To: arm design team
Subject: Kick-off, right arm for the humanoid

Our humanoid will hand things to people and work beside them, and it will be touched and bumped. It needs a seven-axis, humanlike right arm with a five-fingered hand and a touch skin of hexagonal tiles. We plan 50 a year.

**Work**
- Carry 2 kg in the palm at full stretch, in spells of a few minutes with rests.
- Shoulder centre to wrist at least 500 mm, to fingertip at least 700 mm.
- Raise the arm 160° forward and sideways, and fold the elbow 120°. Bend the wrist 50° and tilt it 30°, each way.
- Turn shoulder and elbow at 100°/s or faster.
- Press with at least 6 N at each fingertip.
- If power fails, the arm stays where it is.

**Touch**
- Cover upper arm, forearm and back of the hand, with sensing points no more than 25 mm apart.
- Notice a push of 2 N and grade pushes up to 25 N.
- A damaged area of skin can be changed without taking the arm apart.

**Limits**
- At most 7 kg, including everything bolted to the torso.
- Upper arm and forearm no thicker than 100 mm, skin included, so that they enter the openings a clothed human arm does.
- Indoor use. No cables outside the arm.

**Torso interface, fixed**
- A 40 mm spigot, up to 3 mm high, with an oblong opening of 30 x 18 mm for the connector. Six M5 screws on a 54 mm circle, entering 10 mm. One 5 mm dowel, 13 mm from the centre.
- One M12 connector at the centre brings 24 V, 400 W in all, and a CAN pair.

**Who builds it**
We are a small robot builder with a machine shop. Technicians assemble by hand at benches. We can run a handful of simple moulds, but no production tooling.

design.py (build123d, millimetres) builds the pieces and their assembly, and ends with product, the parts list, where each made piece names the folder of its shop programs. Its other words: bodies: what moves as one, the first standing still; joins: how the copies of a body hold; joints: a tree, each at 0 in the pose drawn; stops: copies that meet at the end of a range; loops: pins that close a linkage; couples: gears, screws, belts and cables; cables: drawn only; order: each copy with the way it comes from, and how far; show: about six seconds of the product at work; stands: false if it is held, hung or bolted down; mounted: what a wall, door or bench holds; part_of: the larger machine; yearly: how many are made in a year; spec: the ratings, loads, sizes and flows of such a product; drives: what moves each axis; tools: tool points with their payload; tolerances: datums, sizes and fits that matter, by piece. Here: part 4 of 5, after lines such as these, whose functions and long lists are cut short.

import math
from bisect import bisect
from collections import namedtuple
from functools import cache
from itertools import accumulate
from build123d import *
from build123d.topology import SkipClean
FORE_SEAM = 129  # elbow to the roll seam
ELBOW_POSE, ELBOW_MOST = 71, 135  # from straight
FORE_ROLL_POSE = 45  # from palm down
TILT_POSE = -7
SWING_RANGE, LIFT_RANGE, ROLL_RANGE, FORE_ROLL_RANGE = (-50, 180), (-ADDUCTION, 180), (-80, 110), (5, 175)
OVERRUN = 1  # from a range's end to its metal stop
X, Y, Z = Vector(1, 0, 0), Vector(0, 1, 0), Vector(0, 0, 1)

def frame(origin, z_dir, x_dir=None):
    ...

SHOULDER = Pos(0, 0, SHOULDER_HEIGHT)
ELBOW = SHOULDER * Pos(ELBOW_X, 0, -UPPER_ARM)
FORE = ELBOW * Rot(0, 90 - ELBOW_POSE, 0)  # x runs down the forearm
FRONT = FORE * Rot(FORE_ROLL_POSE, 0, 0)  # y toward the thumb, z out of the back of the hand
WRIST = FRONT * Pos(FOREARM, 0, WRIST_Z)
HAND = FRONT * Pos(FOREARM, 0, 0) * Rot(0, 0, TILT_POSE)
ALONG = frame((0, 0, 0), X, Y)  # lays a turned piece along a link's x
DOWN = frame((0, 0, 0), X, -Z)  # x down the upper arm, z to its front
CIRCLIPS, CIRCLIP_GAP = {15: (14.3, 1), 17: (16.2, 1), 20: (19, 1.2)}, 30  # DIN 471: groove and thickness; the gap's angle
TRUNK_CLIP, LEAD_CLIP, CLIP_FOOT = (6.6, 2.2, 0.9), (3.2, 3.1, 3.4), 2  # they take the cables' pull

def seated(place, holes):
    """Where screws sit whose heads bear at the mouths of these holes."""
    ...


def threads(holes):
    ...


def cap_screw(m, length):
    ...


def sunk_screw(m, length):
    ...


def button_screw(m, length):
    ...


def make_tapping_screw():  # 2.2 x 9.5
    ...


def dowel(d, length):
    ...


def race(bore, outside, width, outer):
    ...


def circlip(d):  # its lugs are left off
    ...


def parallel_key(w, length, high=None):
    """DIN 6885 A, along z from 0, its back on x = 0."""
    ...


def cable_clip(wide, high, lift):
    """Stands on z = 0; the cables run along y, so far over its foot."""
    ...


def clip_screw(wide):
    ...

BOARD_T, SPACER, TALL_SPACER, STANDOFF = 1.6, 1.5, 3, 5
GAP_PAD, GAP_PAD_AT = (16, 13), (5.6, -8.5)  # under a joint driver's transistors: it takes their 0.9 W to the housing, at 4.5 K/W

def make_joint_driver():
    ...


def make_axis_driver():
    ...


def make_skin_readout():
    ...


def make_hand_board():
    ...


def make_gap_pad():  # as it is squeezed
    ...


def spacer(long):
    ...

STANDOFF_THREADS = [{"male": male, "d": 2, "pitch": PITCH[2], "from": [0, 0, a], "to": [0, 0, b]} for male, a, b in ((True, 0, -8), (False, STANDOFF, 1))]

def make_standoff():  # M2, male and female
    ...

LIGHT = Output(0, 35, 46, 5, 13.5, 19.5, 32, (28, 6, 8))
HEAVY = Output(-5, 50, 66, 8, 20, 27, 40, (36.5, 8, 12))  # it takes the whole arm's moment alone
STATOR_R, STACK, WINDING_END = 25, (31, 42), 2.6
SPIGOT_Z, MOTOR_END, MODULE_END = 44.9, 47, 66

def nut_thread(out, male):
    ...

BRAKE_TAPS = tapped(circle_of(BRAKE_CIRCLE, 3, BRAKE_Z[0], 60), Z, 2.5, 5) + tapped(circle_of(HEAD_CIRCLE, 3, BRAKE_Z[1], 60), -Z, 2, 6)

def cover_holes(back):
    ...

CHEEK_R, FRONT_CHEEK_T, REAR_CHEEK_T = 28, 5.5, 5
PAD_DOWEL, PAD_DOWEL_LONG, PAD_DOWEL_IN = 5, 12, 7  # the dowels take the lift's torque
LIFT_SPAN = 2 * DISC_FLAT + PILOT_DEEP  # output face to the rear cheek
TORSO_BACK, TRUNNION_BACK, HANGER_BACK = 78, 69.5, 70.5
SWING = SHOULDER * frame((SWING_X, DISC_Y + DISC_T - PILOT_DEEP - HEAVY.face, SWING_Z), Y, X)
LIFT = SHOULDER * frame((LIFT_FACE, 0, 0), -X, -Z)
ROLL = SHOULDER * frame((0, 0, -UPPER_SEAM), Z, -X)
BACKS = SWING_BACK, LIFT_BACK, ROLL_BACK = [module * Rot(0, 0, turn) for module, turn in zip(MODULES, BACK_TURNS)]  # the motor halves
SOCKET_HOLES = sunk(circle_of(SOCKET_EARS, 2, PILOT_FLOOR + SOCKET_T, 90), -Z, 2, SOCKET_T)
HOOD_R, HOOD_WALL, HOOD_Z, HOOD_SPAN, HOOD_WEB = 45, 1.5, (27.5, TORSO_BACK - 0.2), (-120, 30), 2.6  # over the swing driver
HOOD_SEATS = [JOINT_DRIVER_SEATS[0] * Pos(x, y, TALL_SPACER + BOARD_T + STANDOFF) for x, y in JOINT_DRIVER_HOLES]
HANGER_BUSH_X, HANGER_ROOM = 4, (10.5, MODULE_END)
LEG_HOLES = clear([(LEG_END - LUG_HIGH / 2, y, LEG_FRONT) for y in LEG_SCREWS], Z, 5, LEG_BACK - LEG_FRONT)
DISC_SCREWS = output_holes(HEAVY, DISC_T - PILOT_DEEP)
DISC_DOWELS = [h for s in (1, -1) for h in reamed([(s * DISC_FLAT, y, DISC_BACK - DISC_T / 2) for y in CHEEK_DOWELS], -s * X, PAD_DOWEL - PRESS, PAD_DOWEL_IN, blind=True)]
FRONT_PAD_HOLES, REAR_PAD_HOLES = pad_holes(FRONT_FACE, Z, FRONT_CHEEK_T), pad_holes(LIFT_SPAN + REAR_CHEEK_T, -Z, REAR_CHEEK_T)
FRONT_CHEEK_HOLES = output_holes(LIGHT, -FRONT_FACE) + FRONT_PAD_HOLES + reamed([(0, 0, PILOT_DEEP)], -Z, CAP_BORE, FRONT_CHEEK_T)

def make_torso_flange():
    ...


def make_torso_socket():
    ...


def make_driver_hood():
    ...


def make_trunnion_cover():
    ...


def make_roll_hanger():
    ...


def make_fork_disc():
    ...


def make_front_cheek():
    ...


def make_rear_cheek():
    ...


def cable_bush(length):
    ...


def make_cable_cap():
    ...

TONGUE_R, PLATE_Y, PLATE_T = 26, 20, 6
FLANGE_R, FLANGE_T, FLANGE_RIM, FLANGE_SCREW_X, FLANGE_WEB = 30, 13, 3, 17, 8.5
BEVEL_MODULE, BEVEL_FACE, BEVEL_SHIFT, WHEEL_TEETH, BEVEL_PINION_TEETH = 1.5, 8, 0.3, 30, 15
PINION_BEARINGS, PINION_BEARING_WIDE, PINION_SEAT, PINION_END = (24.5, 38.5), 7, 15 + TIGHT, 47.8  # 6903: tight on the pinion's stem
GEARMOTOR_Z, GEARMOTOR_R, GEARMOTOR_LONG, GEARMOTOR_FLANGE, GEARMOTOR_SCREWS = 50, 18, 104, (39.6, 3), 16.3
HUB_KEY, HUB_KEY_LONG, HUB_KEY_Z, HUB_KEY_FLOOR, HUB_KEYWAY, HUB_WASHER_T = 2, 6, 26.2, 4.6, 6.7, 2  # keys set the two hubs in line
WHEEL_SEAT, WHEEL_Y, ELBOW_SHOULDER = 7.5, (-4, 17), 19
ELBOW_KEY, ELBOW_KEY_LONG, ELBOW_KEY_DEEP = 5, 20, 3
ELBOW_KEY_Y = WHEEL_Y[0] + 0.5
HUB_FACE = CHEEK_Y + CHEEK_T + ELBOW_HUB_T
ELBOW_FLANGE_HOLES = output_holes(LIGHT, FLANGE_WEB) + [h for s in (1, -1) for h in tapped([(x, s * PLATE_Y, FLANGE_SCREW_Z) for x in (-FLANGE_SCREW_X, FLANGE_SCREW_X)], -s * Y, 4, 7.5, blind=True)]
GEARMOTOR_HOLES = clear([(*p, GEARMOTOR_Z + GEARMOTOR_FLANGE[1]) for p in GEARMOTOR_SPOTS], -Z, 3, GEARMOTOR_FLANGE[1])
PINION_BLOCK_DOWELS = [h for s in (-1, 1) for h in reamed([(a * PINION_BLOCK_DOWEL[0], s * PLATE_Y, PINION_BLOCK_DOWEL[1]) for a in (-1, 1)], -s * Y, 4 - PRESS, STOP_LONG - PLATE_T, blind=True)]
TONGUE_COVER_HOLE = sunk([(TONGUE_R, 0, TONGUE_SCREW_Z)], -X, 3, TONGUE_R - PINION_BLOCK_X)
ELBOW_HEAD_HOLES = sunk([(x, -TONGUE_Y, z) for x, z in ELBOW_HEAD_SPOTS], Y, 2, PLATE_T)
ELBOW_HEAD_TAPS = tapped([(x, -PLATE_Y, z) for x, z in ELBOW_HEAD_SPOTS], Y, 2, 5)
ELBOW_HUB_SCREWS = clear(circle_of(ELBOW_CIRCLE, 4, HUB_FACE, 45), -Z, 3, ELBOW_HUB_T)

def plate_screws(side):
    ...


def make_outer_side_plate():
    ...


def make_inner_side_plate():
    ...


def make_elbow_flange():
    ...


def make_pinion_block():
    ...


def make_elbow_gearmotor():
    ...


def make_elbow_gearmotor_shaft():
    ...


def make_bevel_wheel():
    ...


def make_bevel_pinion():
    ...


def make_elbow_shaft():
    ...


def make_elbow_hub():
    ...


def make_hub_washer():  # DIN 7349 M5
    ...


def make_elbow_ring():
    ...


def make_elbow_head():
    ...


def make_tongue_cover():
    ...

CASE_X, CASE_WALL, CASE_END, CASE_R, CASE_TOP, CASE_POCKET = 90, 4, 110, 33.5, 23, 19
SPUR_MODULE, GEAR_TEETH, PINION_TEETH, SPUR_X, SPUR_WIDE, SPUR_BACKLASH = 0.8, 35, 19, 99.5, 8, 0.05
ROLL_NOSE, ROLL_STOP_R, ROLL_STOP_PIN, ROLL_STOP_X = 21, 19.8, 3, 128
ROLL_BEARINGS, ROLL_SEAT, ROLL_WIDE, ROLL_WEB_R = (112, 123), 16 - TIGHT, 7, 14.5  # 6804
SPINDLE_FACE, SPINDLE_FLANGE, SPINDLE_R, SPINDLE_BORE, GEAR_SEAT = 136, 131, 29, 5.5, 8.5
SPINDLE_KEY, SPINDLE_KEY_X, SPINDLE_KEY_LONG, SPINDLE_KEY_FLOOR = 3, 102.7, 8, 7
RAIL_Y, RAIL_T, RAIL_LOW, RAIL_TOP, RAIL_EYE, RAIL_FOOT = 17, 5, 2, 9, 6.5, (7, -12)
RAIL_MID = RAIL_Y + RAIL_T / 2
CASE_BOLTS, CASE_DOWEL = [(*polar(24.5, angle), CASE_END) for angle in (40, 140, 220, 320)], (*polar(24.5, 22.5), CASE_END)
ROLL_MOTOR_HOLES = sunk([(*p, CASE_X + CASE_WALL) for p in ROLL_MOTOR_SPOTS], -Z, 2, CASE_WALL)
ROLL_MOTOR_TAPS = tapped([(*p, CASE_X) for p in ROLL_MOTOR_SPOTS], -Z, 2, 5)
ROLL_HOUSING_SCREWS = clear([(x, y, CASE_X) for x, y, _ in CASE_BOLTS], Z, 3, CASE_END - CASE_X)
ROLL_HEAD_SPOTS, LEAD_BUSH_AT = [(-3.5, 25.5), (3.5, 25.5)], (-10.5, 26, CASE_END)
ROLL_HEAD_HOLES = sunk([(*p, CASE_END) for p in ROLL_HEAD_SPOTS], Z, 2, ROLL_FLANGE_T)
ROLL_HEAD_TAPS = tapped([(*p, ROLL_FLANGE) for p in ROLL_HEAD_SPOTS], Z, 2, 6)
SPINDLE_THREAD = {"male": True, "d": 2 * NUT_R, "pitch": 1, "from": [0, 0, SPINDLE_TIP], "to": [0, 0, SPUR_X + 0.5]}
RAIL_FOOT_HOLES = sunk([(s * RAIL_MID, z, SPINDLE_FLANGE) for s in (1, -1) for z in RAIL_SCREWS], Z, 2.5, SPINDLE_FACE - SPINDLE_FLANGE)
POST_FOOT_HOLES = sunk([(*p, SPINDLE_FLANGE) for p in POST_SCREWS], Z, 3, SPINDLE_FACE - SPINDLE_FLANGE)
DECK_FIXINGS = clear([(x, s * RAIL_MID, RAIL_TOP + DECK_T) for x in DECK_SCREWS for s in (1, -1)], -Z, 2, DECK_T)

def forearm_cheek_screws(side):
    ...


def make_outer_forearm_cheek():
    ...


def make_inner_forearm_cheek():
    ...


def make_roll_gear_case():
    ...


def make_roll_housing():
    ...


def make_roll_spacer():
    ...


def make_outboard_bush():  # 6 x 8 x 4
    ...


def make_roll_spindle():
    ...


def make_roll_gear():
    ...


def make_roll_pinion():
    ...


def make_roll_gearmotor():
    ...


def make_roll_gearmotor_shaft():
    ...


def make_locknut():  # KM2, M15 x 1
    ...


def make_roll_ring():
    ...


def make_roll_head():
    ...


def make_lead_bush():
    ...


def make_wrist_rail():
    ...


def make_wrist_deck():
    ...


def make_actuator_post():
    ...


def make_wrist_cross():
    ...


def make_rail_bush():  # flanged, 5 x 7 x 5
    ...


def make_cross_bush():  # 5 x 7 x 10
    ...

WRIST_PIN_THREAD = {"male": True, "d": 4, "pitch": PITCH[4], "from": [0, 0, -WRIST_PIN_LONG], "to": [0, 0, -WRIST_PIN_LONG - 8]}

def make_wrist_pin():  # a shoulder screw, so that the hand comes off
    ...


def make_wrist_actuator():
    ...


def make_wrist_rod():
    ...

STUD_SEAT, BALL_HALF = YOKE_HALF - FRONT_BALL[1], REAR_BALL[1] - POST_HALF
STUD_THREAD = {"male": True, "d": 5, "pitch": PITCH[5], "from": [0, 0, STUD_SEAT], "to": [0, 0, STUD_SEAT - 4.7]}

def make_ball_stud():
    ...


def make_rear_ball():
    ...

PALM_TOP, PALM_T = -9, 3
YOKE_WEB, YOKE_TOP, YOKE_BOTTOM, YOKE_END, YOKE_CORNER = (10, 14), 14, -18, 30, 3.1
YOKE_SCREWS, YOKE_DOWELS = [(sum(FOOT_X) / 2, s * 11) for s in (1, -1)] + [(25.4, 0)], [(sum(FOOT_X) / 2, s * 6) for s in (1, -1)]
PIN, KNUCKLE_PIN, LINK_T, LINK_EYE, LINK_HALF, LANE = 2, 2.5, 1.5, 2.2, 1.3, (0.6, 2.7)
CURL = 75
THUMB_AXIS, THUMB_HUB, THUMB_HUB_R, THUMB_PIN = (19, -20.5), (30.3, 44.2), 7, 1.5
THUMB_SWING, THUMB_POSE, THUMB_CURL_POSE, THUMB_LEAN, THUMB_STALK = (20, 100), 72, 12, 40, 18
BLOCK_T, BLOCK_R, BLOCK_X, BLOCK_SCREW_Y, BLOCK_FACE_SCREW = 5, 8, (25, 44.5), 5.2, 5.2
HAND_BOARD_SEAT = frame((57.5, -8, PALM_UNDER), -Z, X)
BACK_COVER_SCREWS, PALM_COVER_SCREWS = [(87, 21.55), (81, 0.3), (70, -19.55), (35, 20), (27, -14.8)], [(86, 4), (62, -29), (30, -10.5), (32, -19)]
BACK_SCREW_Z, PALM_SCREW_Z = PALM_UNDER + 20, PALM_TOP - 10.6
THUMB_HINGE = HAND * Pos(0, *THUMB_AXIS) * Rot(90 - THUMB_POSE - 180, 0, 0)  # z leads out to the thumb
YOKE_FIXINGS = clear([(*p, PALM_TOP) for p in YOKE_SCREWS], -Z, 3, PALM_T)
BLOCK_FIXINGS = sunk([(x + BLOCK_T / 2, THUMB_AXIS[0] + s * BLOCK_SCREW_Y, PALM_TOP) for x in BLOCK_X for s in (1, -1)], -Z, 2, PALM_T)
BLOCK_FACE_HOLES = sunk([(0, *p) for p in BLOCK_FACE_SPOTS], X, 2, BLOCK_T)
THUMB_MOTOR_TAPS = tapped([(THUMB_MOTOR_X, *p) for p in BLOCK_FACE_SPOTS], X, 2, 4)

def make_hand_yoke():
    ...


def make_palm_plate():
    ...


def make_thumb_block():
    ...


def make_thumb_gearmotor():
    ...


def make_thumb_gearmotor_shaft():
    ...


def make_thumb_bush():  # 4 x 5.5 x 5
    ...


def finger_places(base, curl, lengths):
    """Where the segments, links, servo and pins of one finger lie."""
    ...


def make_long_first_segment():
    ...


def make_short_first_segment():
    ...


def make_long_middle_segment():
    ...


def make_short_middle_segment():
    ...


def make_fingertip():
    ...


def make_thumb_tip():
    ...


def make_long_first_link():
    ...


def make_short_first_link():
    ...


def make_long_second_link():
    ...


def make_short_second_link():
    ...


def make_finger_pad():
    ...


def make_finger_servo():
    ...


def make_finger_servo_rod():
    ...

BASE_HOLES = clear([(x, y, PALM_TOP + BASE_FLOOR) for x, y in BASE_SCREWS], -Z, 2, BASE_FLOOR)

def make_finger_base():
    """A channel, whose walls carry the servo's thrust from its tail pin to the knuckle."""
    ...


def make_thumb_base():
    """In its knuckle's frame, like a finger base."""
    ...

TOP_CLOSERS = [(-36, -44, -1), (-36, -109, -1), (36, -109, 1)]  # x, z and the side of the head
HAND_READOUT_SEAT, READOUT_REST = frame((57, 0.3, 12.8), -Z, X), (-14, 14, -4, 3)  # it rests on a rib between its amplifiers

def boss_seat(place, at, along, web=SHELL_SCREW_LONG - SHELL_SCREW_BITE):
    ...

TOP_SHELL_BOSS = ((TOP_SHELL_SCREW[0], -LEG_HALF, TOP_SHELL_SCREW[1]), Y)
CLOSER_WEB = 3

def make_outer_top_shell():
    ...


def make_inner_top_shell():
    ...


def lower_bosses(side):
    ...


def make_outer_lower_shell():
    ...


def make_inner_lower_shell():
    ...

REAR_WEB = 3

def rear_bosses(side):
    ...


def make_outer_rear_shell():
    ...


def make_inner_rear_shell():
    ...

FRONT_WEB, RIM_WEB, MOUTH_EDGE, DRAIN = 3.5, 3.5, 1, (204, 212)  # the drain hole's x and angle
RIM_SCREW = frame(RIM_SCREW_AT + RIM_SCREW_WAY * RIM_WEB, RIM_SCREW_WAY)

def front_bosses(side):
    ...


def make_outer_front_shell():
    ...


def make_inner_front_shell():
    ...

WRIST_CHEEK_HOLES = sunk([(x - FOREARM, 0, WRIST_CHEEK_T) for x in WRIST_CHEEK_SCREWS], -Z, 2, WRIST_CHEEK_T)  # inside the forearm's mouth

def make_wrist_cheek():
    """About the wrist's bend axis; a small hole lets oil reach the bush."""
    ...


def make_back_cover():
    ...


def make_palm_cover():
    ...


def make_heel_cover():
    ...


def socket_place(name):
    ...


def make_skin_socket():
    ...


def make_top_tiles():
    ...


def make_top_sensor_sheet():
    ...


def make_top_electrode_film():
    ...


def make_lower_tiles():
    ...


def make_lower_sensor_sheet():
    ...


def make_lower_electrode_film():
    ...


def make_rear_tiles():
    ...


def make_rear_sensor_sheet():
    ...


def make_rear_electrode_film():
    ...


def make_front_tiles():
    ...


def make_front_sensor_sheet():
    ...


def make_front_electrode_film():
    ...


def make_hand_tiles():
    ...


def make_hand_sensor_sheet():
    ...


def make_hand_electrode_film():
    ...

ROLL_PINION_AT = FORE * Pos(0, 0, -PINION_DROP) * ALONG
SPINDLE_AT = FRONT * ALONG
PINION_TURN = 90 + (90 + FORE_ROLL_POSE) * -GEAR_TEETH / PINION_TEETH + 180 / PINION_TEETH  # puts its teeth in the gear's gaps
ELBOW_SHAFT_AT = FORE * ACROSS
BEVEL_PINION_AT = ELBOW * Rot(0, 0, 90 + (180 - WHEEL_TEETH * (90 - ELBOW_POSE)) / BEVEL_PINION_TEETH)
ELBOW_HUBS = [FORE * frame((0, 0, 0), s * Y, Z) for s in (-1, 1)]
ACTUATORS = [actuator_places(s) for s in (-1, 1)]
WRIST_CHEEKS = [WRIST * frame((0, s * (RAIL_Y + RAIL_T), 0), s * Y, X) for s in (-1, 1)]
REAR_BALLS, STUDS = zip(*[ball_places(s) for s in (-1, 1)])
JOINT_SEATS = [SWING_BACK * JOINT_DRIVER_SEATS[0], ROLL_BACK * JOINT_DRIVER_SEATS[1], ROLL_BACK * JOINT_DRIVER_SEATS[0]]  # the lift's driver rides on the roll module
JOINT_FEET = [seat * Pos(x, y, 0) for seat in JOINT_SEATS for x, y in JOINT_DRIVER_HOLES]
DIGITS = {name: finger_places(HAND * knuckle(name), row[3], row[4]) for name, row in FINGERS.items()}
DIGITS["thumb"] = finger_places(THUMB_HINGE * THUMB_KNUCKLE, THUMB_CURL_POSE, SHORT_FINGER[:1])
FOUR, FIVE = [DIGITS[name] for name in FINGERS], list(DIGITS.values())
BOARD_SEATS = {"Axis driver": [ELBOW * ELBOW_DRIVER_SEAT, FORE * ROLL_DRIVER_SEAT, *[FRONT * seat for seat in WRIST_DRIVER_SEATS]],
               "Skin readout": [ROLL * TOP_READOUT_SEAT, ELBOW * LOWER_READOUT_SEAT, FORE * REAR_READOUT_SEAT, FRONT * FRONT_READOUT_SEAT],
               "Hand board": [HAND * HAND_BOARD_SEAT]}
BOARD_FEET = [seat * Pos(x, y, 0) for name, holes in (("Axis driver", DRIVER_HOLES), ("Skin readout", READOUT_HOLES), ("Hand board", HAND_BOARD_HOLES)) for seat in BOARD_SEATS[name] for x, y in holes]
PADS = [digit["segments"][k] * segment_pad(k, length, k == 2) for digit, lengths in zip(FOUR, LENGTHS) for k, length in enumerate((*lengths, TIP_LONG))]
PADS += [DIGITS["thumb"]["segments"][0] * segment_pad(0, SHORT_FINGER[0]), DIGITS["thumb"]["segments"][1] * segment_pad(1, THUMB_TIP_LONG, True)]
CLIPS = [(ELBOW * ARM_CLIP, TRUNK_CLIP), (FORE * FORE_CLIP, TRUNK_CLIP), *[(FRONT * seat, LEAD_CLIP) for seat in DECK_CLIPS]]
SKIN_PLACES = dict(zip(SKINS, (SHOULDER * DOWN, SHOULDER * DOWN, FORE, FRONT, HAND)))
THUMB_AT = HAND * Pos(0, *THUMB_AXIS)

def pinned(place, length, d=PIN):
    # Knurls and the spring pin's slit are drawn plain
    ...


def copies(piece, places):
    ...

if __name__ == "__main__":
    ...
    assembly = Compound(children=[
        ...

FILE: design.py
        *copies(make_joint_driver(), [seat * Pos(0, 0, TALL_SPACER) for seat in JOINT_SEATS]),  # Joint driver
        *copies(make_gap_pad(), [seat * Pos(*GAP_PAD_AT) for seat in JOINT_SEATS]),  # Gap pad
        *copies(spacer(TALL_SPACER), JOINT_FEET),  # Driver spacer
        *copies(make_standoff(), [foot * Pos(0, 0, TALL_SPACER + BOARD_T) for foot in JOINT_FEET[:2]]),  # Hood standoff
        *copies(cap_screw(2, 8), [foot * Pos(0, 0, TALL_SPACER + BOARD_T) for foot in JOINT_FEET[2:]]),  # Driver screw
        SWING_BACK * make_driver_hood(),  # Driver hood-1
        *copies(cap_screw(2, 5), [SWING_BACK * seat * Pos(0, 0, HOOD_WEB) for seat in HOOD_SEATS]),  # Hood screw
        SWING_BACK * make_torso_flange(),  # Torso flange-1
        SWING_BACK * make_torso_socket(),  # Torso socket-1
        *copies(sunk_screw(2, 6), seated(SWING_BACK, SOCKET_HOLES)),  # Socket screw
        *copies(sunk_screw(3, 40), seated(SWING_BACK, cover_holes(TORSO_BACK))),  # Flange screw
        LIFT * make_trunnion_cover(),  # Trunnion cover-1
        ROLL * make_roll_hanger(),  # Roll hanger-1
        ROLL * Pos(HANGER_BUSH_X, 0, MODULE_END) * cable_bush(HANGER_BACK - MODULE_END),  # Hanger bush-1
        *copies(sunk_screw(3, 30), seated(LIFT, cover_holes(TRUNNION_BACK)) + seated(ROLL, cover_holes(HANGER_BACK))),  # Cover screw
        *copies(cap_screw(5, 20), seated(LIFT, LEG_HOLES)),  # Leg screw
        SWING * make_fork_disc(),  # Fork disc-1
        *copies(sunk_screw(4, 16), seated(SWING, DISC_SCREWS[:6])),  # Disc screw
        *copies(dowel(PAD_DOWEL, PAD_DOWEL_LONG), [p * Pos(0, 0, -PAD_DOWEL_IN) for p in seated(SWING, DISC_DOWELS)]),  # Cheek dowel
        LIFT * make_front_cheek(),  # Front cheek-1
        LIFT * make_rear_cheek(),  # Rear cheek-1
        LIFT * make_cable_cap(),  # Cable cap-1
        *copies(sunk_screw(4, 12), seated(LIFT, FRONT_CHEEK_HOLES[:6] + FRONT_PAD_HOLES[:2] + REAR_PAD_HOLES[:2])),  # Fork screw
        LIFT * Pos(0, 0, LIFT_SPAN) * race(35, 44, REAR_CHEEK_T, False),  # Trunnion bearing inner-1
        LIFT * Pos(0, 0, LIFT_SPAN) * race(35, 44, REAR_CHEEK_T, True),  # Trunnion bearing outer-1
        SHOULDER * make_outer_top_shell(),  # Outer top shell-1
        SHOULDER * make_inner_top_shell(),  # Inner top shell-1
        *copies(make_tapping_screw(), [SHOULDER * frame((x, s * CLOSER_WEB, z), s * Y) for x, z, s in TOP_CLOSERS]),  # Closing screw
        ROLL * make_elbow_flange(),  # Elbow flange-1
        ROLL * Pos(0, 0, -FLANGE_WEB) * cable_bush(FLANGE_WEB),  # Flange bush-1
        *copies(sunk_screw(4, 16), seated(ROLL, ELBOW_FLANGE_HOLES[:6])),  # Elbow flange screw
        ELBOW * make_outer_side_plate(),  # Outer side plate-1
        ELBOW * make_inner_side_plate(),  # Inner side plate-1
        *copies(sunk_screw(4, 12), seated(ELBOW, plate_screws(-1) + plate_screws(1))),  # Plate screw
        ELBOW * make_pinion_block(),  # Pinion block-1
        *copies(dowel(4, 10), [p * Pos(0, 0, PLATE_T - 10) for p in seated(ELBOW, PINION_BLOCK_DOWELS)]),  # Block dowel
        ELBOW * make_elbow_gearmotor(),  # Elbow gearmotor-1
        BEVEL_PINION_AT * make_elbow_gearmotor_shaft(),  # Elbow gearmotor shaft-1
        *copies(cap_screw(3, 10), seated(ELBOW, GEARMOTOR_HOLES)),  # Gearmotor screw
        BEVEL_PINION_AT * make_bevel_pinion(),  # Bevel pinion-1
        *copies(race(17, 30, PINION_BEARING_WIDE, False), [ELBOW * Pos(0, 0, z) for z in PINION_BEARINGS]),  # Pinion bearing inner
        *copies(race(17, 30, PINION_BEARING_WIDE, True), [ELBOW * Pos(0, 0, z) for z in PINION_BEARINGS]),  # Pinion bearing outer
        ELBOW * Pos(0, 0, PINION_BEARINGS[1] + PINION_BEARING_WIDE) * circlip(17),  # Pinion circlip-1
        ELBOW_SHAFT_AT * make_bevel_wheel(),  # Bevel wheel-1
        ELBOW_SHAFT_AT * Pos(0, 0, WHEEL_Y[0] - CIRCLIPS[15][1]) * circlip(15),  # Wheel circlip-1
        ELBOW_SHAFT_AT * make_elbow_shaft(),  # Elbow shaft-1
        ELBOW_SHAFT_AT * Pos(WHEEL_SEAT - ELBOW_KEY_DEEP, 0, ELBOW_KEY_Y) * parallel_key(ELBOW_KEY, ELBOW_KEY_LONG),  # Elbow key-1
        *copies(race(12, 24, 6, False), [hub * Pos(0, 0, ELBOW_SHOULDER) for hub in ELBOW_HUBS]),  # Elbow bearing inner
        *copies(race(12, 24, 6, True), [hub * Pos(0, 0, ELBOW_SHOULDER) for hub in ELBOW_HUBS]),  # Elbow bearing outer
        ELBOW_SHAFT_AT * make_elbow_ring(),  # Elbow encoder ring-1
        ELBOW * make_elbow_head(),  # Elbow encoder head-1
        *copies(sunk_screw(2, 10), seated(ELBOW, ELBOW_HEAD_HOLES)),  # Elbow head screw
        ELBOW * make_tongue_cover(),  # Tongue cover-1
        *copies(sunk_screw(3, 8), seated(ELBOW, TONGUE_COVER_HOLE)),  # Tongue screw
        ELBOW * make_outer_lower_shell(),  # Outer lower shell-1
        ELBOW * make_inner_lower_shell(),  # Inner lower shell-1
        *copies(sunk_screw(3, 12), [boss_seat(SHOULDER, *TOP_SHELL_BOSS), *[boss_seat(ELBOW, *b) for s in (-1, 1) for b in lower_bosses(s)]]),  # Upper shell screw
        *copies(parallel_key(HUB_KEY, HUB_KEY_LONG), [hub * Pos(HUB_KEY_FLOOR, 0, HUB_KEY_Z) for hub in ELBOW_HUBS]),  # Hub key
        *copies(make_elbow_hub(), ELBOW_HUBS),  # Elbow hub
        *copies(cap_screw(3, 6), [p for hub in ELBOW_HUBS for p in seated(hub, ELBOW_HUB_SCREWS)]),  # Hub screw
        *copies(make_hub_washer(), [hub * Pos(0, 0, HUB_FACE) for hub in ELBOW_HUBS]),  # Hub washer
        *copies(button_screw(5, 10), [hub * Pos(0, 0, HUB_FACE + HUB_WASHER_T) for hub in ELBOW_HUBS]),  # Shaft screw
        FORE * make_outer_forearm_cheek(),  # Outer forearm cheek-1
        FORE * make_inner_forearm_cheek(),  # Inner forearm cheek-1
        FORE * ALONG * make_roll_gear_case(),  # Roll gear case-1
        *copies(sunk_screw(4, 12), seated(FORE, forearm_cheek_screws(-1) + forearm_cheek_screws(1))),  # Case screw
        FORE * ALONG * make_roll_gearmotor(),  # Roll gearmotor-1
        ROLL_PINION_AT * Rot(0, 0, PINION_TURN) * make_roll_gearmotor_shaft(),  # Roll gearmotor shaft-1
        *copies(sunk_screw(2, 8), seated(FORE * ALONG, ROLL_MOTOR_HOLES)),  # Roll motor screw
        ROLL_PINION_AT * Rot(0, 0, PINION_TURN) * make_roll_pinion(),  # Roll pinion-1
        FORE * ALONG * make_roll_housing(),  # Roll housing-1
        FORE * ALONG * Pos(CASE_DOWEL) * Pos(0, 0, -4) * dowel(3, 8),  # Case dowel-1
        ROLL_PINION_AT * Pos(0, 0, CASE_END) * make_outboard_bush(),  # Outboard bush-1
        SPINDLE_AT * Pos(0, ROLL_STOP_R, ROLL_STOP_X) * dowel(ROLL_STOP_PIN, SPINDLE_FACE - ROLL_STOP_X),  # Roll stop pin-1
        *copies(cap_screw(3, 25), seated(FORE * ALONG, ROLL_HOUSING_SCREWS)),  # Roll housing screw
        *copies(race(20, 32, ROLL_WIDE, False), [SPINDLE_AT * Pos(0, 0, z) for z in ROLL_BEARINGS]),  # Roll bearing inner
        *copies(race(20, 32, ROLL_WIDE, True), [SPINDLE_AT * Pos(0, 0, z) for z in ROLL_BEARINGS]),  # Roll bearing outer
        SPINDLE_AT * make_roll_spacer(),  # Roll spacer-1
        SPINDLE_AT * make_roll_spindle(),  # Roll spindle-1
        SPINDLE_AT * Pos(SPINDLE_KEY_FLOOR, 0, SPINDLE_KEY_X) * parallel_key(SPINDLE_KEY, SPINDLE_KEY_LONG),  # Spindle key-1
        SPINDLE_AT * make_roll_gear(),  # Roll gear-1
        SPINDLE_AT * make_locknut(),  # Locknut-1
        SPINDLE_AT * make_roll_ring(),  # Roll encoder ring-1
        FORE * ALONG * make_roll_head(),  # Roll encoder head-1
        *copies(sunk_screw(2, 10), seated(FORE * ALONG, ROLL_HEAD_HOLES)),  # Roll head screw
        FORE * ALONG * Pos(LEAD_BUSH_AT) * make_lead_bush(),  # Lead bush-1
        FORE * make_outer_rear_shell(),  # Outer rear shell-1
        FORE * make_inner_rear_shell(),  # Inner rear shell-1
        *copies(make_wrist_rail(), [FRONT * Pos(0, s * RAIL_MID, 0) for s in (-1, 1)]),  # Wrist rail
        FRONT * make_actuator_post(),  # Actuator post-1
        *copies(sunk_screw(2.5, 10), seated(SPINDLE_AT, RAIL_FOOT_HOLES)),  # Foot screw
        *copies(sunk_screw(3, 12), seated(SPINDLE_AT, POST_FOOT_HOLES)),  # Post screw
        FRONT * make_wrist_deck(),  # Wrist deck-1
        *copies(cap_screw(2, 6), seated(FRONT, DECK_FIXINGS)),  # Deck screw
        *copies(make_rail_bush(), [WRIST * frame((0, s * RAIL_Y, 0), s * Y) for s in (-1, 1)]),  # Rail bush
        WRIST * frame((0, 0, 0), Y, X) * make_wrist_cross(),  # Wrist cross-1
        WRIST * make_cross_bush(),  # Cross bush-1
        HAND * Pos(0, 0, YOKE_TOP) * make_wrist_pin(),  # Wrist pin-1
        HAND * make_hand_yoke(),  # Hand yoke-1
        *copies(make_wrist_actuator(), [case for case, _ in ACTUATORS]),  # Wrist actuator
        *copies(make_wrist_rod(), [end for _, end in ACTUATORS]),  # Wrist rod
        *copies(make_ball_stud(), STUDS),  # Ball stud
        *copies(make_rear_ball(), REAR_BALLS),  # Rear ball
        *copies(cap_screw(5, 14), [ball * Pos(0, 0, BALL_HALF) for ball in REAR_BALLS]),  # Eye screw
        *copies(make_wrist_cheek(), WRIST_CHEEKS),  # Wrist cheek
        *copies(sunk_screw(2, 6), [p for cheek in WRIST_CHEEKS for p in seated(cheek, WRIST_CHEEK_HOLES)]),  # Wrist cheek screw
        FRONT * make_outer_front_shell(),  # Outer front shell-1
        FRONT * make_inner_front_shell(),  # Inner front shell-1
        *copies(sunk_screw(3, 8), [*[boss_seat(FORE, *b, REAR_WEB) for s in (-1, 1) for b in rear_bosses(s)], *[boss_seat(FRONT, *b, FRONT_WEB) for s in (-1, 1) for b in front_bosses(s)]]),  # Forearm shell screw
        FRONT * RIM_SCREW * sunk_screw(2, 8),  # Rim screw-1
        *copies(make_axis_driver(), [seat * Pos(0, 0, SPACER) for seat in BOARD_SEATS["Axis driver"]]),  # Axis driver
        *copies(make_skin_readout(), [*[seat * Pos(0, 0, SPACER) for seat in BOARD_SEATS["Skin readout"]], HAND * HAND_READOUT_SEAT]),  # Skin readout
        HAND * HAND_BOARD_SEAT * Pos(0, 0, SPACER) * make_hand_board(),  # Hand board-1
        *copies(spacer(SPACER), BOARD_FEET),  # Board spacer
        *copies(cap_screw(2, 6), [foot * Pos(0, 0, SPACER + BOARD_T) for foot in BOARD_FEET]),  # Board screw
        *copies(cable_clip(*TRUNK_CLIP), [seat for seat, _ in CLIPS[:2]]),  # Trunk clip
        *copies(cable_clip(*LEAD_CLIP), [seat for seat, _ in CLIPS[2:]]),  # Lead clip
        *copies(cap_screw(2, 5), [seat * Pos(clip_screw(clip[0]), 0, CLIP_FOOT) for seat, clip in CLIPS]),  # Clip screw
        HAND * make_palm_plate(),  # Palm plate-1
        *copies(dowel(3, 8), [HAND * Pos(*p, PALM_TOP - 8) for p in YOKE_DOWELS]),  # Yoke dowel

        *copies(cap_screw(3, 8), seated(HAND, YOKE_FIXINGS)),  # Yoke screw
        *copies(make_thumb_block(), [THUMB_AT * Pos(x, 0, 0) for x in BLOCK_X]),  # Thumb block
        *copies(sunk_screw(2, 8), seated(HAND, BLOCK_FIXINGS) + seated(THUMB_AT * Pos(BLOCK_X[1], 0, 0), BLOCK_FACE_HOLES)),  # Thumb screw
        THUMB_AT * Pos(BLOCK_X[0], 0, 0) * ALONG * make_thumb_bush(),  # Thumb bush-1
        THUMB_AT * make_thumb_gearmotor(),  # Thumb gearmotor-1
        THUMB_HINGE * make_thumb_gearmotor_shaft(),  # Thumb gearmotor shaft-1
        DIGITS["thumb"]["base"] * make_thumb_base(),  # Thumb base-1
        pinned(THUMB_HINGE * Pos(sum(THUMB_HUB) / 2, 0, 0), 12, THUMB_PIN + 0.04),  # Thumb pin-1
        *copies(make_finger_base(), [d["base"] for d in FOUR]),  # Finger base
        *copies(cap_screw(2, 5), [p for d in FOUR for p in seated(d["base"], BASE_HOLES)]),  # Base screw
        *copies(make_finger_servo(), [d["tail"] for d in FIVE]),  # Finger servo
        *copies(make_finger_servo_rod(), [d["lever"] for d in FIVE]),  # Servo rod
        *copies(make_long_first_segment(), [d["segments"][0] for d in FIVE[:3]]),  # Long first segment
        *copies(make_short_first_segment(), [d["segments"][0] for d in FIVE[3:]]),  # Short first segment
        *copies(make_long_middle_segment(), [d["segments"][1] for d in FOUR[:3]]),  # Long middle segment
        FOUR[3]["segments"][1] * make_short_middle_segment(),  # Short middle segment-1
        *copies(make_fingertip(), [d["segments"][2] for d in FOUR]),  # Fingertip
        FIVE[4]["segments"][1] * make_thumb_tip(),  # Thumb tip-1
        *copies(make_long_first_link(), [d["links"][0] for d in FIVE[:3]]),  # Long first link
        *copies(make_short_first_link(), [d["links"][0] for d in FIVE[3:]]),  # Short first link
        *copies(make_long_second_link(), [d["links"][1] for d in FOUR[:3]]),  # Long second link
        FOUR[3]["links"][1] * make_short_second_link(),  # Short second link-1
        *[pinned(d["segments"][0], 16, KNUCKLE_PIN) for d in FIVE],  # Knuckle pin
        *[pinned(d["segments"][1], 16) for d in FIVE],  # Middle pin
        *[pinned(d["segments"][2], 14) for d in FOUR],  # Tip pin
        *[pinned(d["anchors"][0], 16) for d in FIVE],  # First anchor pin
        *[pinned(d["anchors"][1], 14) for d in FOUR],  # Second anchor pin
        *[pinned(d["driven"][0], 10) for d in FIVE],  # First link pin
        *[pinned(d["driven"][1], 10) for d in FOUR],  # Second link pin
        *[pinned(d["lever"], 10) for d in FIVE],  # Lever pin
        *[pinned(d["tail"], 10) for d in FIVE],  # Servo pin
        *copies(make_finger_pad(), PADS),  # Finger pad
        HAND * make_back_cover(),  # Back cover-1
        HAND * make_palm_cover(),  # Palm cover-1
        HAND * make_heel_cover(),  # Heel cover-1
        *copies(sunk_screw(2, 20), [HAND * Pos(x, y, BACK_SCREW_Z) for x, y in BACK_COVER_SCREWS]),  # Back cover screw
        *copies(sunk_screw(2, 10), [HAND * frame((x, y, PALM_SCREW_Z), -Z) for x, y in PALM_COVER_SCREWS]),  # Palm cover screw
        SHOULDER * DOWN * make_top_electrode_film(),  # Top electrode film-1
        SHOULDER * DOWN * make_top_sensor_sheet(),  # Top sensor sheet-1
        SHOULDER * DOWN * make_top_tiles(),  # Top tiles-1
        SHOULDER * DOWN * make_lower_electrode_film(),  # Lower electrode film-1
        SHOULDER * DOWN * make_lower_sensor_sheet(),  # Lower sensor sheet-1
        SHOULDER * DOWN * make_lower_tiles(),  # Lower tiles-1
        FORE * make_rear_electrode_film(),  # Rear electrode film-1
        FORE * make_rear_sensor_sheet(),  # Rear sensor sheet-1
        FORE * make_rear_tiles(),  # Rear tiles-1
        FRONT * make_front_electrode_film(),  # Front electrode film-1
        FRONT * make_front_sensor_sheet(),  # Front sensor sheet-1
        FRONT * make_front_tiles(),  # Front tiles-1
        HAND * make_hand_electrode_film(),  # Hand electrode film-1
        HAND * make_hand_sensor_sheet(),  # Hand sensor sheet-1
        HAND * make_hand_tiles(),  # Hand tiles-1
        *copies(make_skin_socket(), [place * socket_place(name) for name, place in SKIN_PLACES.items()]),  # Skin socket
    ])


# ---------------------------------------------------------------- the product
def n(name, *numbers):
    return [f"{name}-{k}" for k in numbers or (1,)]


def run(name, first, count):
    return n(name, *range(first, first + count))


def ones(*names):
    return [f"{name}-1" for name in names]


def spot(place, *point):
    return [round(v, 3) for v in (place * Pos(*point)).position] if point else [round(v, 3) for v in place.position]


def way(place, along):
    return [round(v, 6) for v in (place * Pos(along)).position - place.position]


def made(material, finish, *names, **more):
    return {name: {"folder": name.lower().replace(" ", "_"), "material": material, "finish": finish, **more} for name in names}


def bought(what, *names, **more):
    return {name: {"bought": what, **more} for name in names}


def unit(what, finish, grams, **more):
    return {name: {"bought": what, "finish": finish, "material": "steel", "grams": g, **more.get(name.replace(" ", "_"), {})} for name, g in grams.items()}


GREY, ALUMINIUM, PALE, STEEL = "#cfcdd1 paint", "anodised aluminium", "#cfcdd1 anodised aluminium", "stainless steel"
PIECES = {
    **made("aluminium 7075-T6", ALUMINIUM, "Swing hub", "Output hub", "Roll spindle", "Actuator post"),
    **made("aluminium 7075-T6", PALE, "Wrist rail", "Hand yoke"),
    **made("aluminium 6061-T6", PALE, "Outer side plate", "Inner side plate"),
    **made("aluminium 6061-T6", ALUMINIUM, "Swing retainer", "Retainer", "Swing housing", "Gear housing", "Lift housing", "Motor housing", "Small motor housing", "Brake housing", "Cable tube", "Trunnion cover",
           "Roll hanger", "Torso flange", "Elbow flange", "Pinion block", "Outer forearm cheek", "Inner forearm cheek", "Roll gear case", "Roll housing", "Wrist deck",
           "Palm plate", "Thumb block"),
    **made("aluminium 6061-T6", "#8f8d92 anodised aluminium", "Fork disc", "Rear cheek"),
    **made("aluminium 7075-T6", "#cdc6b4 anodised aluminium", "Front cheek"),
    **made("stainless steel 303", STEEL, "Rotor shaft", "Swing nut", "Ring nut", "Cable cap", "Roll spacer"),
    **made("stainless steel 304", STEEL, "Long first link", "Short first link", "Long second link", "Short second link"),
    **made("alloy steel 42CrMo4", "blackened steel", "Elbow shaft", "Elbow hub", "Wrist cross"),
    **made("case-hardening steel 16MnCr5", "blackened steel", "Roll gear", "Roll pinion"),
    **made("acetal (POM)", "black plastic", "Cable guide"),
    **made("PA12", GREY, "Outer top shell", "Inner top shell", "Outer lower shell", "Inner lower shell", "Tongue cover", "Outer rear shell", "Inner rear shell", "Outer front shell", "Inner front shell",
           "Driver hood", "Wrist cheek", "Back cover", "Palm cover", "Heel cover", "Finger base", "Thumb base", "Long first segment", "Short first segment", "Long middle segment", "Short middle segment", "Fingertip", "Thumb tip"),
    **made("rubber NBR", "#b9b7bb rubber", "Finger pad"),
    **made("FR4", "green", "Joint driver", "Axis driver", "Skin readout", "Hand board"),
    **unit("crossed roller bearing RA5008, 50 x 66 x 8", "steel", {"Swing bearing inner": 32, "Swing bearing outer": 48}),
    **unit("crossed roller bearing RAU3505, 35 x 46 x 5", "steel", {"Roller bearing inner": 9, "Roller bearing outer": 17}),
    **unit("strain wave reducer set, size 20 flat, 70 x 14, 120:1, rated 28 N m, repeated peak 57", "steel", {"Flexspline": 20, "Circular spline": 70, "Wave generator": 40}),
    **unit("strain wave reducer set, size 17 flat, 60 across, 100:1, rated 16 N m, repeated peak 37", "steel", {"Small flexspline": 15, "Small circular spline": 56, "Small wave generator": 29}),
    **unit("frameless brushless motor 50 x 16, 24 V 110 W, 0.4 N m, with thermistor", "copper", {"Stator": 72, "Rotor": 41}),
    **unit("thin ball bearing 6704, 20 x 27 x 4", "steel", {"Rotor bearing inner": 2.2, "Rotor bearing outer": 3.6}),
    **unit("thin ball bearing 6707, 35 x 44 x 5", "steel", {"Trunnion bearing inner": 6, "Trunnion bearing outer": 9}),
    **unit("spring-applied brake 48 x 14, 24 V, 0.6 N m, held open with 1.4 W", "blackened steel", {"Brake": 103, "Brake hub": 7}, Brake={"threads": threads(BRAKE_TAPS)}),
    **unit("dual absolute ring encoder 43 x 7 with two nonius tracks, 19 bit, 3.3 V", "black plastic", {"Encoder head": 4, "Motor encoder ring": 5, "Output encoder ring": 2}),
    **unit("flange socket M12 hybrid, side exit, 24 V 16 A, with six signal contacts", "nickel", {"Torso socket": 12}),
    **unit("brushless motor with planetary gearhead 36 x 104, 100:1, 24 V 60 W, 8 N m, peak 12, with 0.1 N m brake, Hall sensors and thermistor", "blackened steel", {"Elbow gearmotor": 440, "Elbow gearmotor shaft": 25}),
    **unit("flat brushless motor 32 x 17 with planetary gearhead 22 x 28, 157:1, 24 V 15 W, 2.3 N m, with 0.02 N m brake 26 x 14, Hall sensors and thermistor", "blackened steel",
           {"Roll gearmotor": 150, "Roll gearmotor shaft": 9}, Roll_gearmotor={"threads": threads(ROLL_MOTOR_TAPS)}),
    **unit("servo gearmotor 14 x 38, 650:1, 12 V 3 W, 0.8 N m, RS-485, cross-drilled shaft", "blackened steel", {"Thumb gearmotor": 28, "Thumb gearmotor shaft": 3}, Thumb_gearmotor={"threads": threads(THUMB_MOTOR_TAPS)}),
    **unit("case-hardened bevel gear, module 1.5, 30 teeth, bore 15", "blackened steel", {"Bevel wheel": 95}),
    **unit("case-hardened bevel pinion, module 1.5, 15 teeth, with stem 17 and bore 10", "blackened steel", {"Bevel pinion": 46}),
    **unit("absolute magnetic ring encoder 22 x 15, 3.3 V", "black plastic", {"Elbow encoder head": 3, "Elbow encoder ring": 5}, Elbow_encoder_head={"threads": threads(ELBOW_HEAD_TAPS)}),
    **unit("absolute magnetic ring encoder 57 x 52, 3.3 V", "black plastic", {"Roll encoder head": 3, "Roll encoder ring": 4}, Roll_encoder_head={"threads": threads(ROLL_HEAD_TAPS)}),
    **unit("brushless lead screw actuator 19 x 72, lead 1, stroke 46, 24 V 20 W, 600 N, 60 mm/s running free, with absolute sensor, thermistor and captive ball ends", "steel",
           {"Wrist actuator": 80, "Wrist rod": 12, "Ball stud": 5, "Rear ball": 3}, Ball_stud={"threads": [STUD_THREAD]}),
    **unit("linear servo 11 x 37, stroke 10, 12 V 3 W, 200 N, RS-485", "black", {"Finger servo": 16, "Servo rod": 2}),
    **unit("locknut KM2, M15 x 1", "steel", {"Locknut": 10}, Locknut={"threads": [dict(SPINDLE_THREAD, male=False, to=[0, 0, SPUR_X])]}),
    **unit("parallel key DIN 6885 A 5 x 5 x 20", "steel", {"Elbow key": 3.7}),
    **unit("parallel key DIN 6885 A 3 x 3 x 8", "steel", {"Spindle key": 0.6}),
    **unit("parallel key DIN 6885 A 2 x 2 x 6", "steel", {"Hub key": 0.2}),
    **unit("shim ring 24.2 x 26.8 x 0.5, from a set in steps of 0.02", "steel", {"Bearing shim": 0.4}),
    **unit("shim ring 15.7 x 20 x 0.3, from a set in steps of 0.05", "steel", {"Motor ring shim": 0.3}),
    **unit("shim ring 11.5 x 13 x 0.3, from a set in steps of 0.05", "steel", {"Output ring shim": 0.07}),
    **unit("shoulder screw ISO 7379 5 x 16, M4", "blackened steel", {"Wrist pin": 4.5}, Wrist_pin={"threads": [WRIST_PIN_THREAD]}),
    **bought("standoff M2 x 5, male and female", "Hood standoff", material="brass", finish="nickel", grams=0.6, threads=STANDOFF_THREADS),
    **{name: {"bought": f"circlip DIN 471 {d} x {CIRCLIPS[d][1]}", "material": "spring steel", "finish": "blackened steel", "grams": grams, "flexible": True}
       for name, d, grams in (("Wheel circlip", 15, 0.7), ("Pinion circlip", 17, 0.8), ("Generator circlip", 20, 1.3))},
    **bought("flat cable socket, 30 ways at 0.5, on a card with contact pads", "Skin socket", material="FR4", finish="black plastic", grams=0.6),
    **bought("soft thermal gap pad 16 x 13 x 3.5, 3 W/mK, self-adhesive", "Gap pad", material="silicone", finish="#8fa6c4 rubber", grams=1.9),
    **bought("rotary shaft seal 12 x 16 x 3", "Shaft seal", material="rubber FKM", finish="black rubber", grams=0.5),
    **bought("bronze bush 6 x 8 x 4", "Outboard bush", material="bronze", finish="bronze", grams=0.7),
    **unit("thick washer DIN 7349 M5, 5.3 x 15 x 2", "zinc steel", {"Hub washer": 2.4}),
    **bought("flanged bronze bush 5 x 7 x 5", "Rail bush", material="bronze", finish="bronze", grams=1),
    **bought("bronze bush 5 x 7 x 10", "Cross bush", material="bronze", finish="bronze", grams=1.5),
    **bought("bronze bush 4 x 5.5 x 5", "Thumb bush", material="bronze", finish="bronze", grams=0.5),
    **bought("nylon cable bush 12 x 4.5", "Hanger bush", material="PA6", finish="black plastic", grams=0.15),
    **bought("nylon cable bush 12 x 8.5", "Flange bush", material="PA6", finish="black plastic", grams=0.4),
    **bought("nylon cable bush 4.5 x 2.8", "Winding bush", material="PA6", finish="black plastic", grams=0.02),
    **bought("nylon cable bush 3 x 5", "Lead bush", material="PA6", finish="black plastic", grams=0.03),
    **bought("nylon screw-on cable clip, flat, 6.6 x 2.2", "Trunk clip", material="PA6", finish="black plastic", grams=0.15),
    **bought("nylon screw-on cable clip, raised, 3.2", "Lead clip", material="PA6", finish="black plastic", grams=0.15),
    **bought("nylon spacer M2 x 1.5", "Board spacer", material="PA6", finish="white plastic", grams=0.02),
    **bought("nylon spacer M2 x 3", "Driver spacer", material="PA6", finish="white plastic", grams=0.04),
    **bought("BEARING 6903", "Pinion bearing inner", "Pinion bearing outer"),
    **bought("BEARING 6901", "Elbow bearing inner", "Elbow bearing outer"),
    **bought("BEARING 6804", "Roll bearing inner", "Roll bearing outer"),
    **bought("ORING 39x1.5", "Hub seal"),
    **bought("ORING 54x1.5", "Swing seal"),
    **bought("ISO2338 2.5x8", "Housing dowel", "Cover dowel"),
    **bought("ISO2338 3x8", "Case dowel", "Roll stop pin", "Yoke dowel"),
    **bought("ISO2338 3x12", "Spline dowel"),
    **bought("ISO2338 4x10", "Hub dowel", "Cup dowel", "Block dowel"),
    **unit("hardened dowel pin ISO 8734 4 x 10", "steel", {"Stop pin": 1}),
    **bought("ISO2338 5x12", "Cheek dowel"),
    **{name: {"bought": f"hardened dowel pin {size}, knurled at one end", "material": "steel", "finish": "steel", "grams": grams} for size, grams, names in (
        ("2.5 x 16", 0.6, ["Knuckle pin"]), ("2 x 16", 0.4, ["Middle pin", "First anchor pin"]), ("2 x 14", 0.35, ["Tip pin", "Second anchor pin"]),
        ("2 x 10", 0.25, ["First link pin", "Second link pin", "Lever pin", "Servo pin"])) for name in names},
    **unit("spring pin ISO 8752 1.5 x 12", "steel", {"Thumb pin": 0.1}),
    **bought("ISO4762 M2x5", "Base screw", "Clip screw", "Hood screw"),
    **bought("ISO4762 M2x6", "Deck screw", "Board screw"),
    **bought("ISO4762 M2x8", "Driver screw"),
    **bought("ISO4762 M3x6", "Hub screw", finish="zinc steel"),
    **bought("ISO4762 M3x8", "Yoke screw"),
    **bought("ISO4762 M3x10", "Gearmotor screw"),
    **bought("ISO4762 M3x16", "Housing screw"),
    **bought("ISO4762 M3x20", "Small housing screw"),
    **bought("ISO4762 M3x25", "Roll housing screw"),
    **bought("ISO4762 M4x8", "Cup screw"),
    **bought("ISO4762 M5x14", "Eye screw"),
    **bought("ISO4762 M5x20", "Leg screw"),
    **bought("ISO7380 M5x10", "Shaft screw", finish="zinc steel"),
    **bought("TAPPING 2.2x9.5", "Closing screw"),
    **bought("ISO10642 M2x6", "Socket screw", "Wrist cheek screw"),
    **bought("ISO10642 M2x8", "Encoder screw", "Roll motor screw", "Thumb screw", "Rim screw"),
    **bought("ISO10642 M2x10", "Elbow head screw", "Roll head screw", "Palm cover screw"),
    **bought("ISO10642 M2x20", "Back cover screw"),
    **bought("ISO10642 M2.5x6", "Brake screw"),
    **bought("ISO10642 M2.5x8", "Retainer screw"),
    **bought("ISO10642 M2.5x10", "Foot screw"),
    **bought("ISO10642 M2.5x12", "Swing retainer screw"),
    **bought("ISO10642 M3x8", "Tongue screw", "Forearm shell screw"),
    **bought("ISO10642 M3x12", "Upper shell screw", "Post screw"),
    **bought("ISO10642 M3x30", "Cover screw"),
    **bought("ISO10642 M3x40", "Flange screw"),
    **bought("ISO10642 M4x12", "Fork screw", "Plate screw", "Case screw"),
    **bought("ISO10642 M4x16", "Disc screw", "Elbow flange screw"),
}
PIECES["Roll spindle"]["threads"] = [SPINDLE_THREAD]
for name, out, male in (("Swing hub", HEAVY, True), ("Swing nut", HEAVY, False), ("Output hub", LIGHT, True), ("Ring nut", LIGHT, False)):
    PIECES[name]["threads"] = [nut_thread(out, male)]
# Motors, reducers, brakes, encoders and actuators are named by size and rating, not by a catalogue's number
# Screws in metal, ring nuts and the locknut go in with thread locker, and shims set the elbow's bearings and backlash; neither is drawn


def module(k):
    """The copies in which the k-th module differs from the others."""
    out = (ones("Swing hub", "Swing nut", "Swing seal", "Swing bearing inner", "Swing bearing outer", "Swing retainer") + [run("Swing retainer screw", 1, 8), []] if k == 1 else
           [f"{name}-{k - 1}" for name in ("Output hub", "Ring nut", "Hub seal", "Roller bearing inner", "Roller bearing outer", "Retainer")] + [run("Retainer screw", 6 * k - 11, 6), n("Stop pin", k)])
    gear = ([f"{name}-{k}" for name in ("Flexspline", "Circular spline", "Wave generator", "Motor housing")] + [run("Housing screw", 6 * k - 5, 6)] if k < 3 else
            ones("Small flexspline", "Small circular spline", "Small wave generator", "Small motor housing") + [run("Small housing screw", 1, 6)])
    return ModuleCopies(("Swing housing-1", "Lift housing-1", "Gear housing-1")[k - 1], *out, *gear)


ModuleCopies = namedtuple("ModuleCopies", "housing hub nut seal inner outer retainer retainer_screws stop cup spline generator motor_housing screws")


def each(k, *names):
    return [f"{name}-{k}" for name in names]


def module_case(k):
    m = module(k)
    return ([m.housing, m.outer, m.retainer, m.spline, m.motor_housing, *m.retainer_screws, *m.stop, *m.screws] + run("Rotor bearing outer", 2 * k - 1, 2) + run("Brake screw", 3 * k - 2, 3) + run("Encoder screw", 3 * k - 2, 3)
            + run("Spline dowel", 2 * k - 1, 2) + run("Housing dowel", 3 * k - 2, 3) + run("Driver spacer", 2 * k - 1, 2)
            + each(k, "Bearing shim", "Stator", "Winding bush", "Brake housing", "Brake", "Encoder head", "Cable guide", "Gap pad", "Joint driver"))


def module_output(k):
    m = module(k)
    return [m.hub, m.nut, m.seal, m.inner, m.cup] + each(k, "Hub dowel", "Cable tube", "Output ring shim", "Output encoder ring") + run("Cup screw", 6 * k - 5, 6) + run("Cup dowel", 2 * k - 1, 2)


def module_rotor(k):
    return [module(k).generator] + each(k, "Rotor shaft", "Rotor", "Generator circlip", "Shaft seal", "Brake hub", "Motor ring shim", "Motor encoder ring") + run("Rotor bearing inner", 2 * k - 1, 2)


def board(name, k):
    """A board with its spacers and screws."""
    first = 2 * (k + {"Axis driver": 0, "Skin readout": 4, "Hand board": 8}[name]) - 1
    return n(name, k), run("Board spacer", first, 2), run("Board screw", first, 2)


def boards(*which):
    return [copy for name, k in which for part in board(name, k) for copy in part]


BODIES = {
    "torso": module_case(1) + ones("Torso flange", "Torso socket", "Driver hood") + run("Flange screw", 1, 6) + run("Cover dowel", 1, 3) + [c for name in ("Socket screw", "Hood standoff", "Hood screw") for c in run(name, 1, 2)],
    "fork": module_output(1) + module_output(2) + ones("Fork disc", "Front cheek", "Rear cheek", "Cable cap", "Trunnion bearing outer", "Stop pin") + run("Disc screw", 1, 6) + run("Fork screw", 1, 10) + run("Cheek dowel", 1, 4),
    "shoulder": (module_case(2) + module_case(3) + ones("Trunnion cover", "Roll hanger", "Hanger bush", "Trunnion bearing inner", "Outer top shell", "Inner top shell", "Upper shell screw") + run("Cover screw", 1, 12)
                 + run("Cover dowel", 4, 3) + run("Leg screw", 1, 3) + run("Driver screw", 1, 4) + run("Closing screw", 1, 3) + boards(("Skin readout", 1))),
    "upper arm": (module_output(3) + ones("Elbow flange", "Flange bush", "Outer side plate", "Inner side plate", "Pinion block", "Elbow gearmotor", "Elbow encoder head", "Tongue cover", "Tongue screw", "Outer lower shell", "Inner lower shell")
                  + run("Elbow flange screw", 1, 6) + run("Plate screw", 1, 8) + run("Gearmotor screw", 1, 4) + run("Elbow bearing outer", 1, 2) + run("Elbow head screw", 1, 2) + run("Upper shell screw", 2, 4)
                  + boards(("Axis driver", 1), ("Skin readout", 2)) + ones("Trunk clip", "Clip screw") + run("Block dowel", 1, 4) + run("Pinion bearing outer", 1, 2) + n("Stop pin", 4)),
    "forearm": (ones("Elbow shaft", "Bevel wheel", "Wheel circlip", "Case dowel", "Outboard bush", "Elbow key", "Elbow encoder ring", "Outer forearm cheek", "Inner forearm cheek", "Roll gear case", "Roll gearmotor", "Roll housing", "Roll encoder head",
                     "Outer rear shell", "Inner rear shell") + [c for name in ("Elbow bearing inner", "Hub key", "Elbow hub", "Hub washer", "Shaft screw", "Roll bearing outer", "Roll head screw") for c in run(name, 1, 2)]
                + run("Hub screw", 1, 8) + run("Case screw", 1, 6) + run("Roll motor screw", 1, 3) + run("Roll housing screw", 1, 4) + run("Forearm shell screw", 1, 4) + boards(("Axis driver", 2), ("Skin readout", 3))
                + ["Lead bush-1", "Trunk clip-2", "Clip screw-2"]),
    "wrist frame": (ones("Roll spindle", "Roll spacer", "Spindle key", "Roll gear", "Locknut", "Roll encoder ring", "Actuator post", "Wrist deck", "Outer front shell", "Inner front shell", "Rim screw", "Roll stop pin") + run("Post screw", 1, 3)
                    + [c for name in ("Roll bearing inner", "Wrist rail", "Rail bush", "Wrist cheek", "Rear ball", "Eye screw") for c in run(name, 1, 2)] + run("Wrist cheek screw", 1, 4) + run("Foot screw", 1, 4) + run("Deck screw", 1, 4) + run("Forearm shell screw", 5, 4)
                    + boards(("Axis driver", 3), ("Axis driver", 4), ("Skin readout", 4)) + run("Lead clip", 1, 2) + run("Clip screw", 3, 2)),
    "cross": ones("Wrist cross", "Cross bush"),
    "hand": (ones("Hand yoke", "Wrist pin", "Palm plate", "Thumb bush", "Thumb gearmotor", "Back cover", "Palm cover", "Heel cover") + n("Ball stud", 1, 2) + n("Skin readout", 5) + run("Yoke screw", 1, 3) + run("Yoke dowel", 1, 2)
             + run("Thumb block", 1, 2) + run("Thumb screw", 1, 6) + run("Base screw", 1, 8) + run("Palm cover screw", 1, 4) + boards(("Hand board", 1))
             + [c for name in ("Finger base", "Knuckle pin", "First anchor pin", "Servo pin") for c in run(name, 1, 4)] + run("Back cover screw", 1, 5)),
    "thumb base": ones("Thumb base", "Thumb gearmotor shaft", "Thumb pin") + [f"{name}-5" for name in ("Knuckle pin", "First anchor pin", "Servo pin")],
    "swing rotor": module_rotor(1), "lift rotor": module_rotor(2), "roll rotor": module_rotor(3),
    "elbow pinion": ones("Elbow gearmotor shaft", "Bevel pinion", "Pinion circlip") + run("Pinion bearing inner", 1, 2),
    "forearm pinion": ones("Roll gearmotor shaft", "Roll pinion"),
}


def joint(name, on, moves, place, axis, kind="hinge", **more):
    return {"name": name, "type": kind, "on": on, "moves": moves, "at": spot(place), "axis": way(place, axis), **more}


def loop(first, second, place, axis, **more):
    return {"between": [first, second], "at": spot(place), "axis": way(place, axis), **more}


JOINTS = [
    joint("shoulder swing", "torso", "fork", SWING, -Z, range=list(SWING_RANGE)),
    joint("shoulder lift", "fork", "shoulder", LIFT, Z, range=list(LIFT_RANGE)),
    joint("upper arm roll", "shoulder", "upper arm", ROLL, Z, range=list(ROLL_RANGE)),
    joint("elbow", "upper arm", "forearm", ELBOW, -Y, range=[-ELBOW_POSE, ELBOW_MOST - ELBOW_POSE]),
    joint("forearm roll", "forearm", "wrist frame", FORE * Pos(FORE_SEAM, 0, 0), X, range=[a - FORE_ROLL_POSE for a in FORE_ROLL_RANGE]),
    # The actuators' strokes end the wrist's travel.
    joint("wrist bend", "wrist frame", "cross", WRIST, Y, range=[-60, 60]),
    joint("wrist tilt", "cross", "hand", WRIST, Z, range=[-35 - TILT_POSE, 35 - TILT_POSE]),
    joint("thumb swing", "hand", "thumb base", THUMB_AT * Pos(sum(THUMB_HUB) / 2, 0, 0), -X, range=[a - THUMB_POSE for a in THUMB_SWING]),
    joint("swing rotor", "torso", "swing rotor", SWING * Pos(0, 0, STACK[0]), -Z),
    joint("lift rotor", "shoulder", "lift rotor", LIFT * Pos(0, 0, STACK[0]), Z),
    joint("roll rotor", "shoulder", "roll rotor", ROLL * Pos(0, 0, STACK[0]), Z),
    joint("elbow pinion", "upper arm", "elbow pinion", ELBOW * Pos(0, 0, GEARMOTOR_Z), Z),
    joint("forearm pinion", "forearm", "forearm pinion", ROLL_PINION_AT * Pos(0, 0, CASE_X), Z),
]
STOPS = [{"joint": j["name"], "at": at, "between": between} for j, between in zip(JOINTS, (
    ones("Stop pin", "Swing retainer"), ["Stop pin-2", "Front cheek-1"], ["Stop pin-3", "Elbow flange-1"], ["Stop pin-4", "Inner forearm cheek-1"], ones("Roll stop pin", "Roll housing")))
    for at in (j["range"][0] - OVERRUN, j["range"][1] + OVERRUN)]
LOOPS, JOINS = [], []
COUPLES = [{"follows": f"{name} rotor", "drive": drive, "ratio": ratio, "between": [module(k).generator, module(k).cup], "unit": True}
           for k, (name, drive, ratio) in enumerate((("swing", "shoulder swing", -120), ("lift", "shoulder lift", 120), ("roll", "upper arm roll", -100)), 1)]
COUPLES += [{"follows": "elbow pinion", "drive": "elbow", "ratio": WHEEL_TEETH / BEVEL_PINION_TEETH, "between": ones("Bevel pinion", "Bevel wheel")},
            {"follows": "forearm pinion", "drive": "forearm roll", "ratio": -GEAR_TEETH / PINION_TEETH, "between": ones("Roll pinion", "Roll gear")}]
DRIVES = [{"joint": name, "by": each(k, "Stator", "Rotor"), "rated": rated, "peak": peak, "speed": 120, "brake": True}
          for k, (name, rated, peak) in enumerate((("shoulder swing", 28, 54), ("shoulder lift", 28, 54), ("upper arm roll", 16, 37)), 1)]
DRIVES += [{"joint": "elbow", "by": ones("Elbow gearmotor", "Elbow gearmotor shaft"), "rated": 15, "peak": 22, "speed": 120, "brake": True},
           {"joint": "forearm roll", "by": ones("Roll gearmotor", "Roll gearmotor shaft"), "rated": 4, "peak": 6, "speed": 115, "brake": True},
           {"joint": "wrist bend", "by": ones("Wrist actuator", "Wrist rod"), "rated": 3.8, "peak": 5, "speed": 150, "with": "wrist tilt"},
           {"joint": "wrist tilt", "by": ["Wrist actuator-2", "Wrist rod-2"], "rated": 3, "peak": 4, "speed": 150, "with": "wrist bend"},
           {"joint": "thumb swing", "by": ones("Thumb gearmotor", "Thumb gearmotor shaft"), "rated": 0.8, "peak": 1.1, "speed": 90}]

for k, (case, end) in enumerate(ACTUATORS, 1):
    BODIES[f"wrist actuator {k}"], BODIES[f"wrist rod {k}"] = n("Wrist actuator", k), n("Wrist rod", k)
    JOINTS += [joint(f"wrist actuator {k}", "wrist frame", f"wrist actuator {k}", case, X, "ball", range=[-8, 8]), joint(f"wrist rod {k}", f"wrist actuator {k}", f"wrist rod {k}", case * Pos(70, 0, 0), X, "slide", range=[-23.5, 22.5])]
    LOOPS.append(loop(f"wrist rod {k}", "hand", end, X, type="ball"))


def digit_copies(k):
    """The segments and links of the k-th digit."""
    size, m = ("Long", k) if k < 4 else ("Short", k - 3)
    outer = [f"{size} middle segment-{m}", f"Fingertip-{k}"] if k < 5 else ["Thumb tip-1"]
    return [f"{size} first segment-{m}", *outer], [f"{size} first link-{m}", f"{size} second link-{m}"][:len(outer)]


def linked_range(digit, lengths, kind, i):
    """What the linkage lets the i-th segment or link turn, between the open and the closed hand."""
    def angle(places):
        ahead = Plane([places["base"], *places["segments"]][i].inverse() * places[kind][i]).x_dir
        return math.degrees(math.atan2(-ahead.Z, ahead.X))
    low, high = (angle(finger_places(digit["base"], curl, lengths)) - angle(digit) for curl in (0, CURL))
    return [math.floor(low), math.ceil(high)]
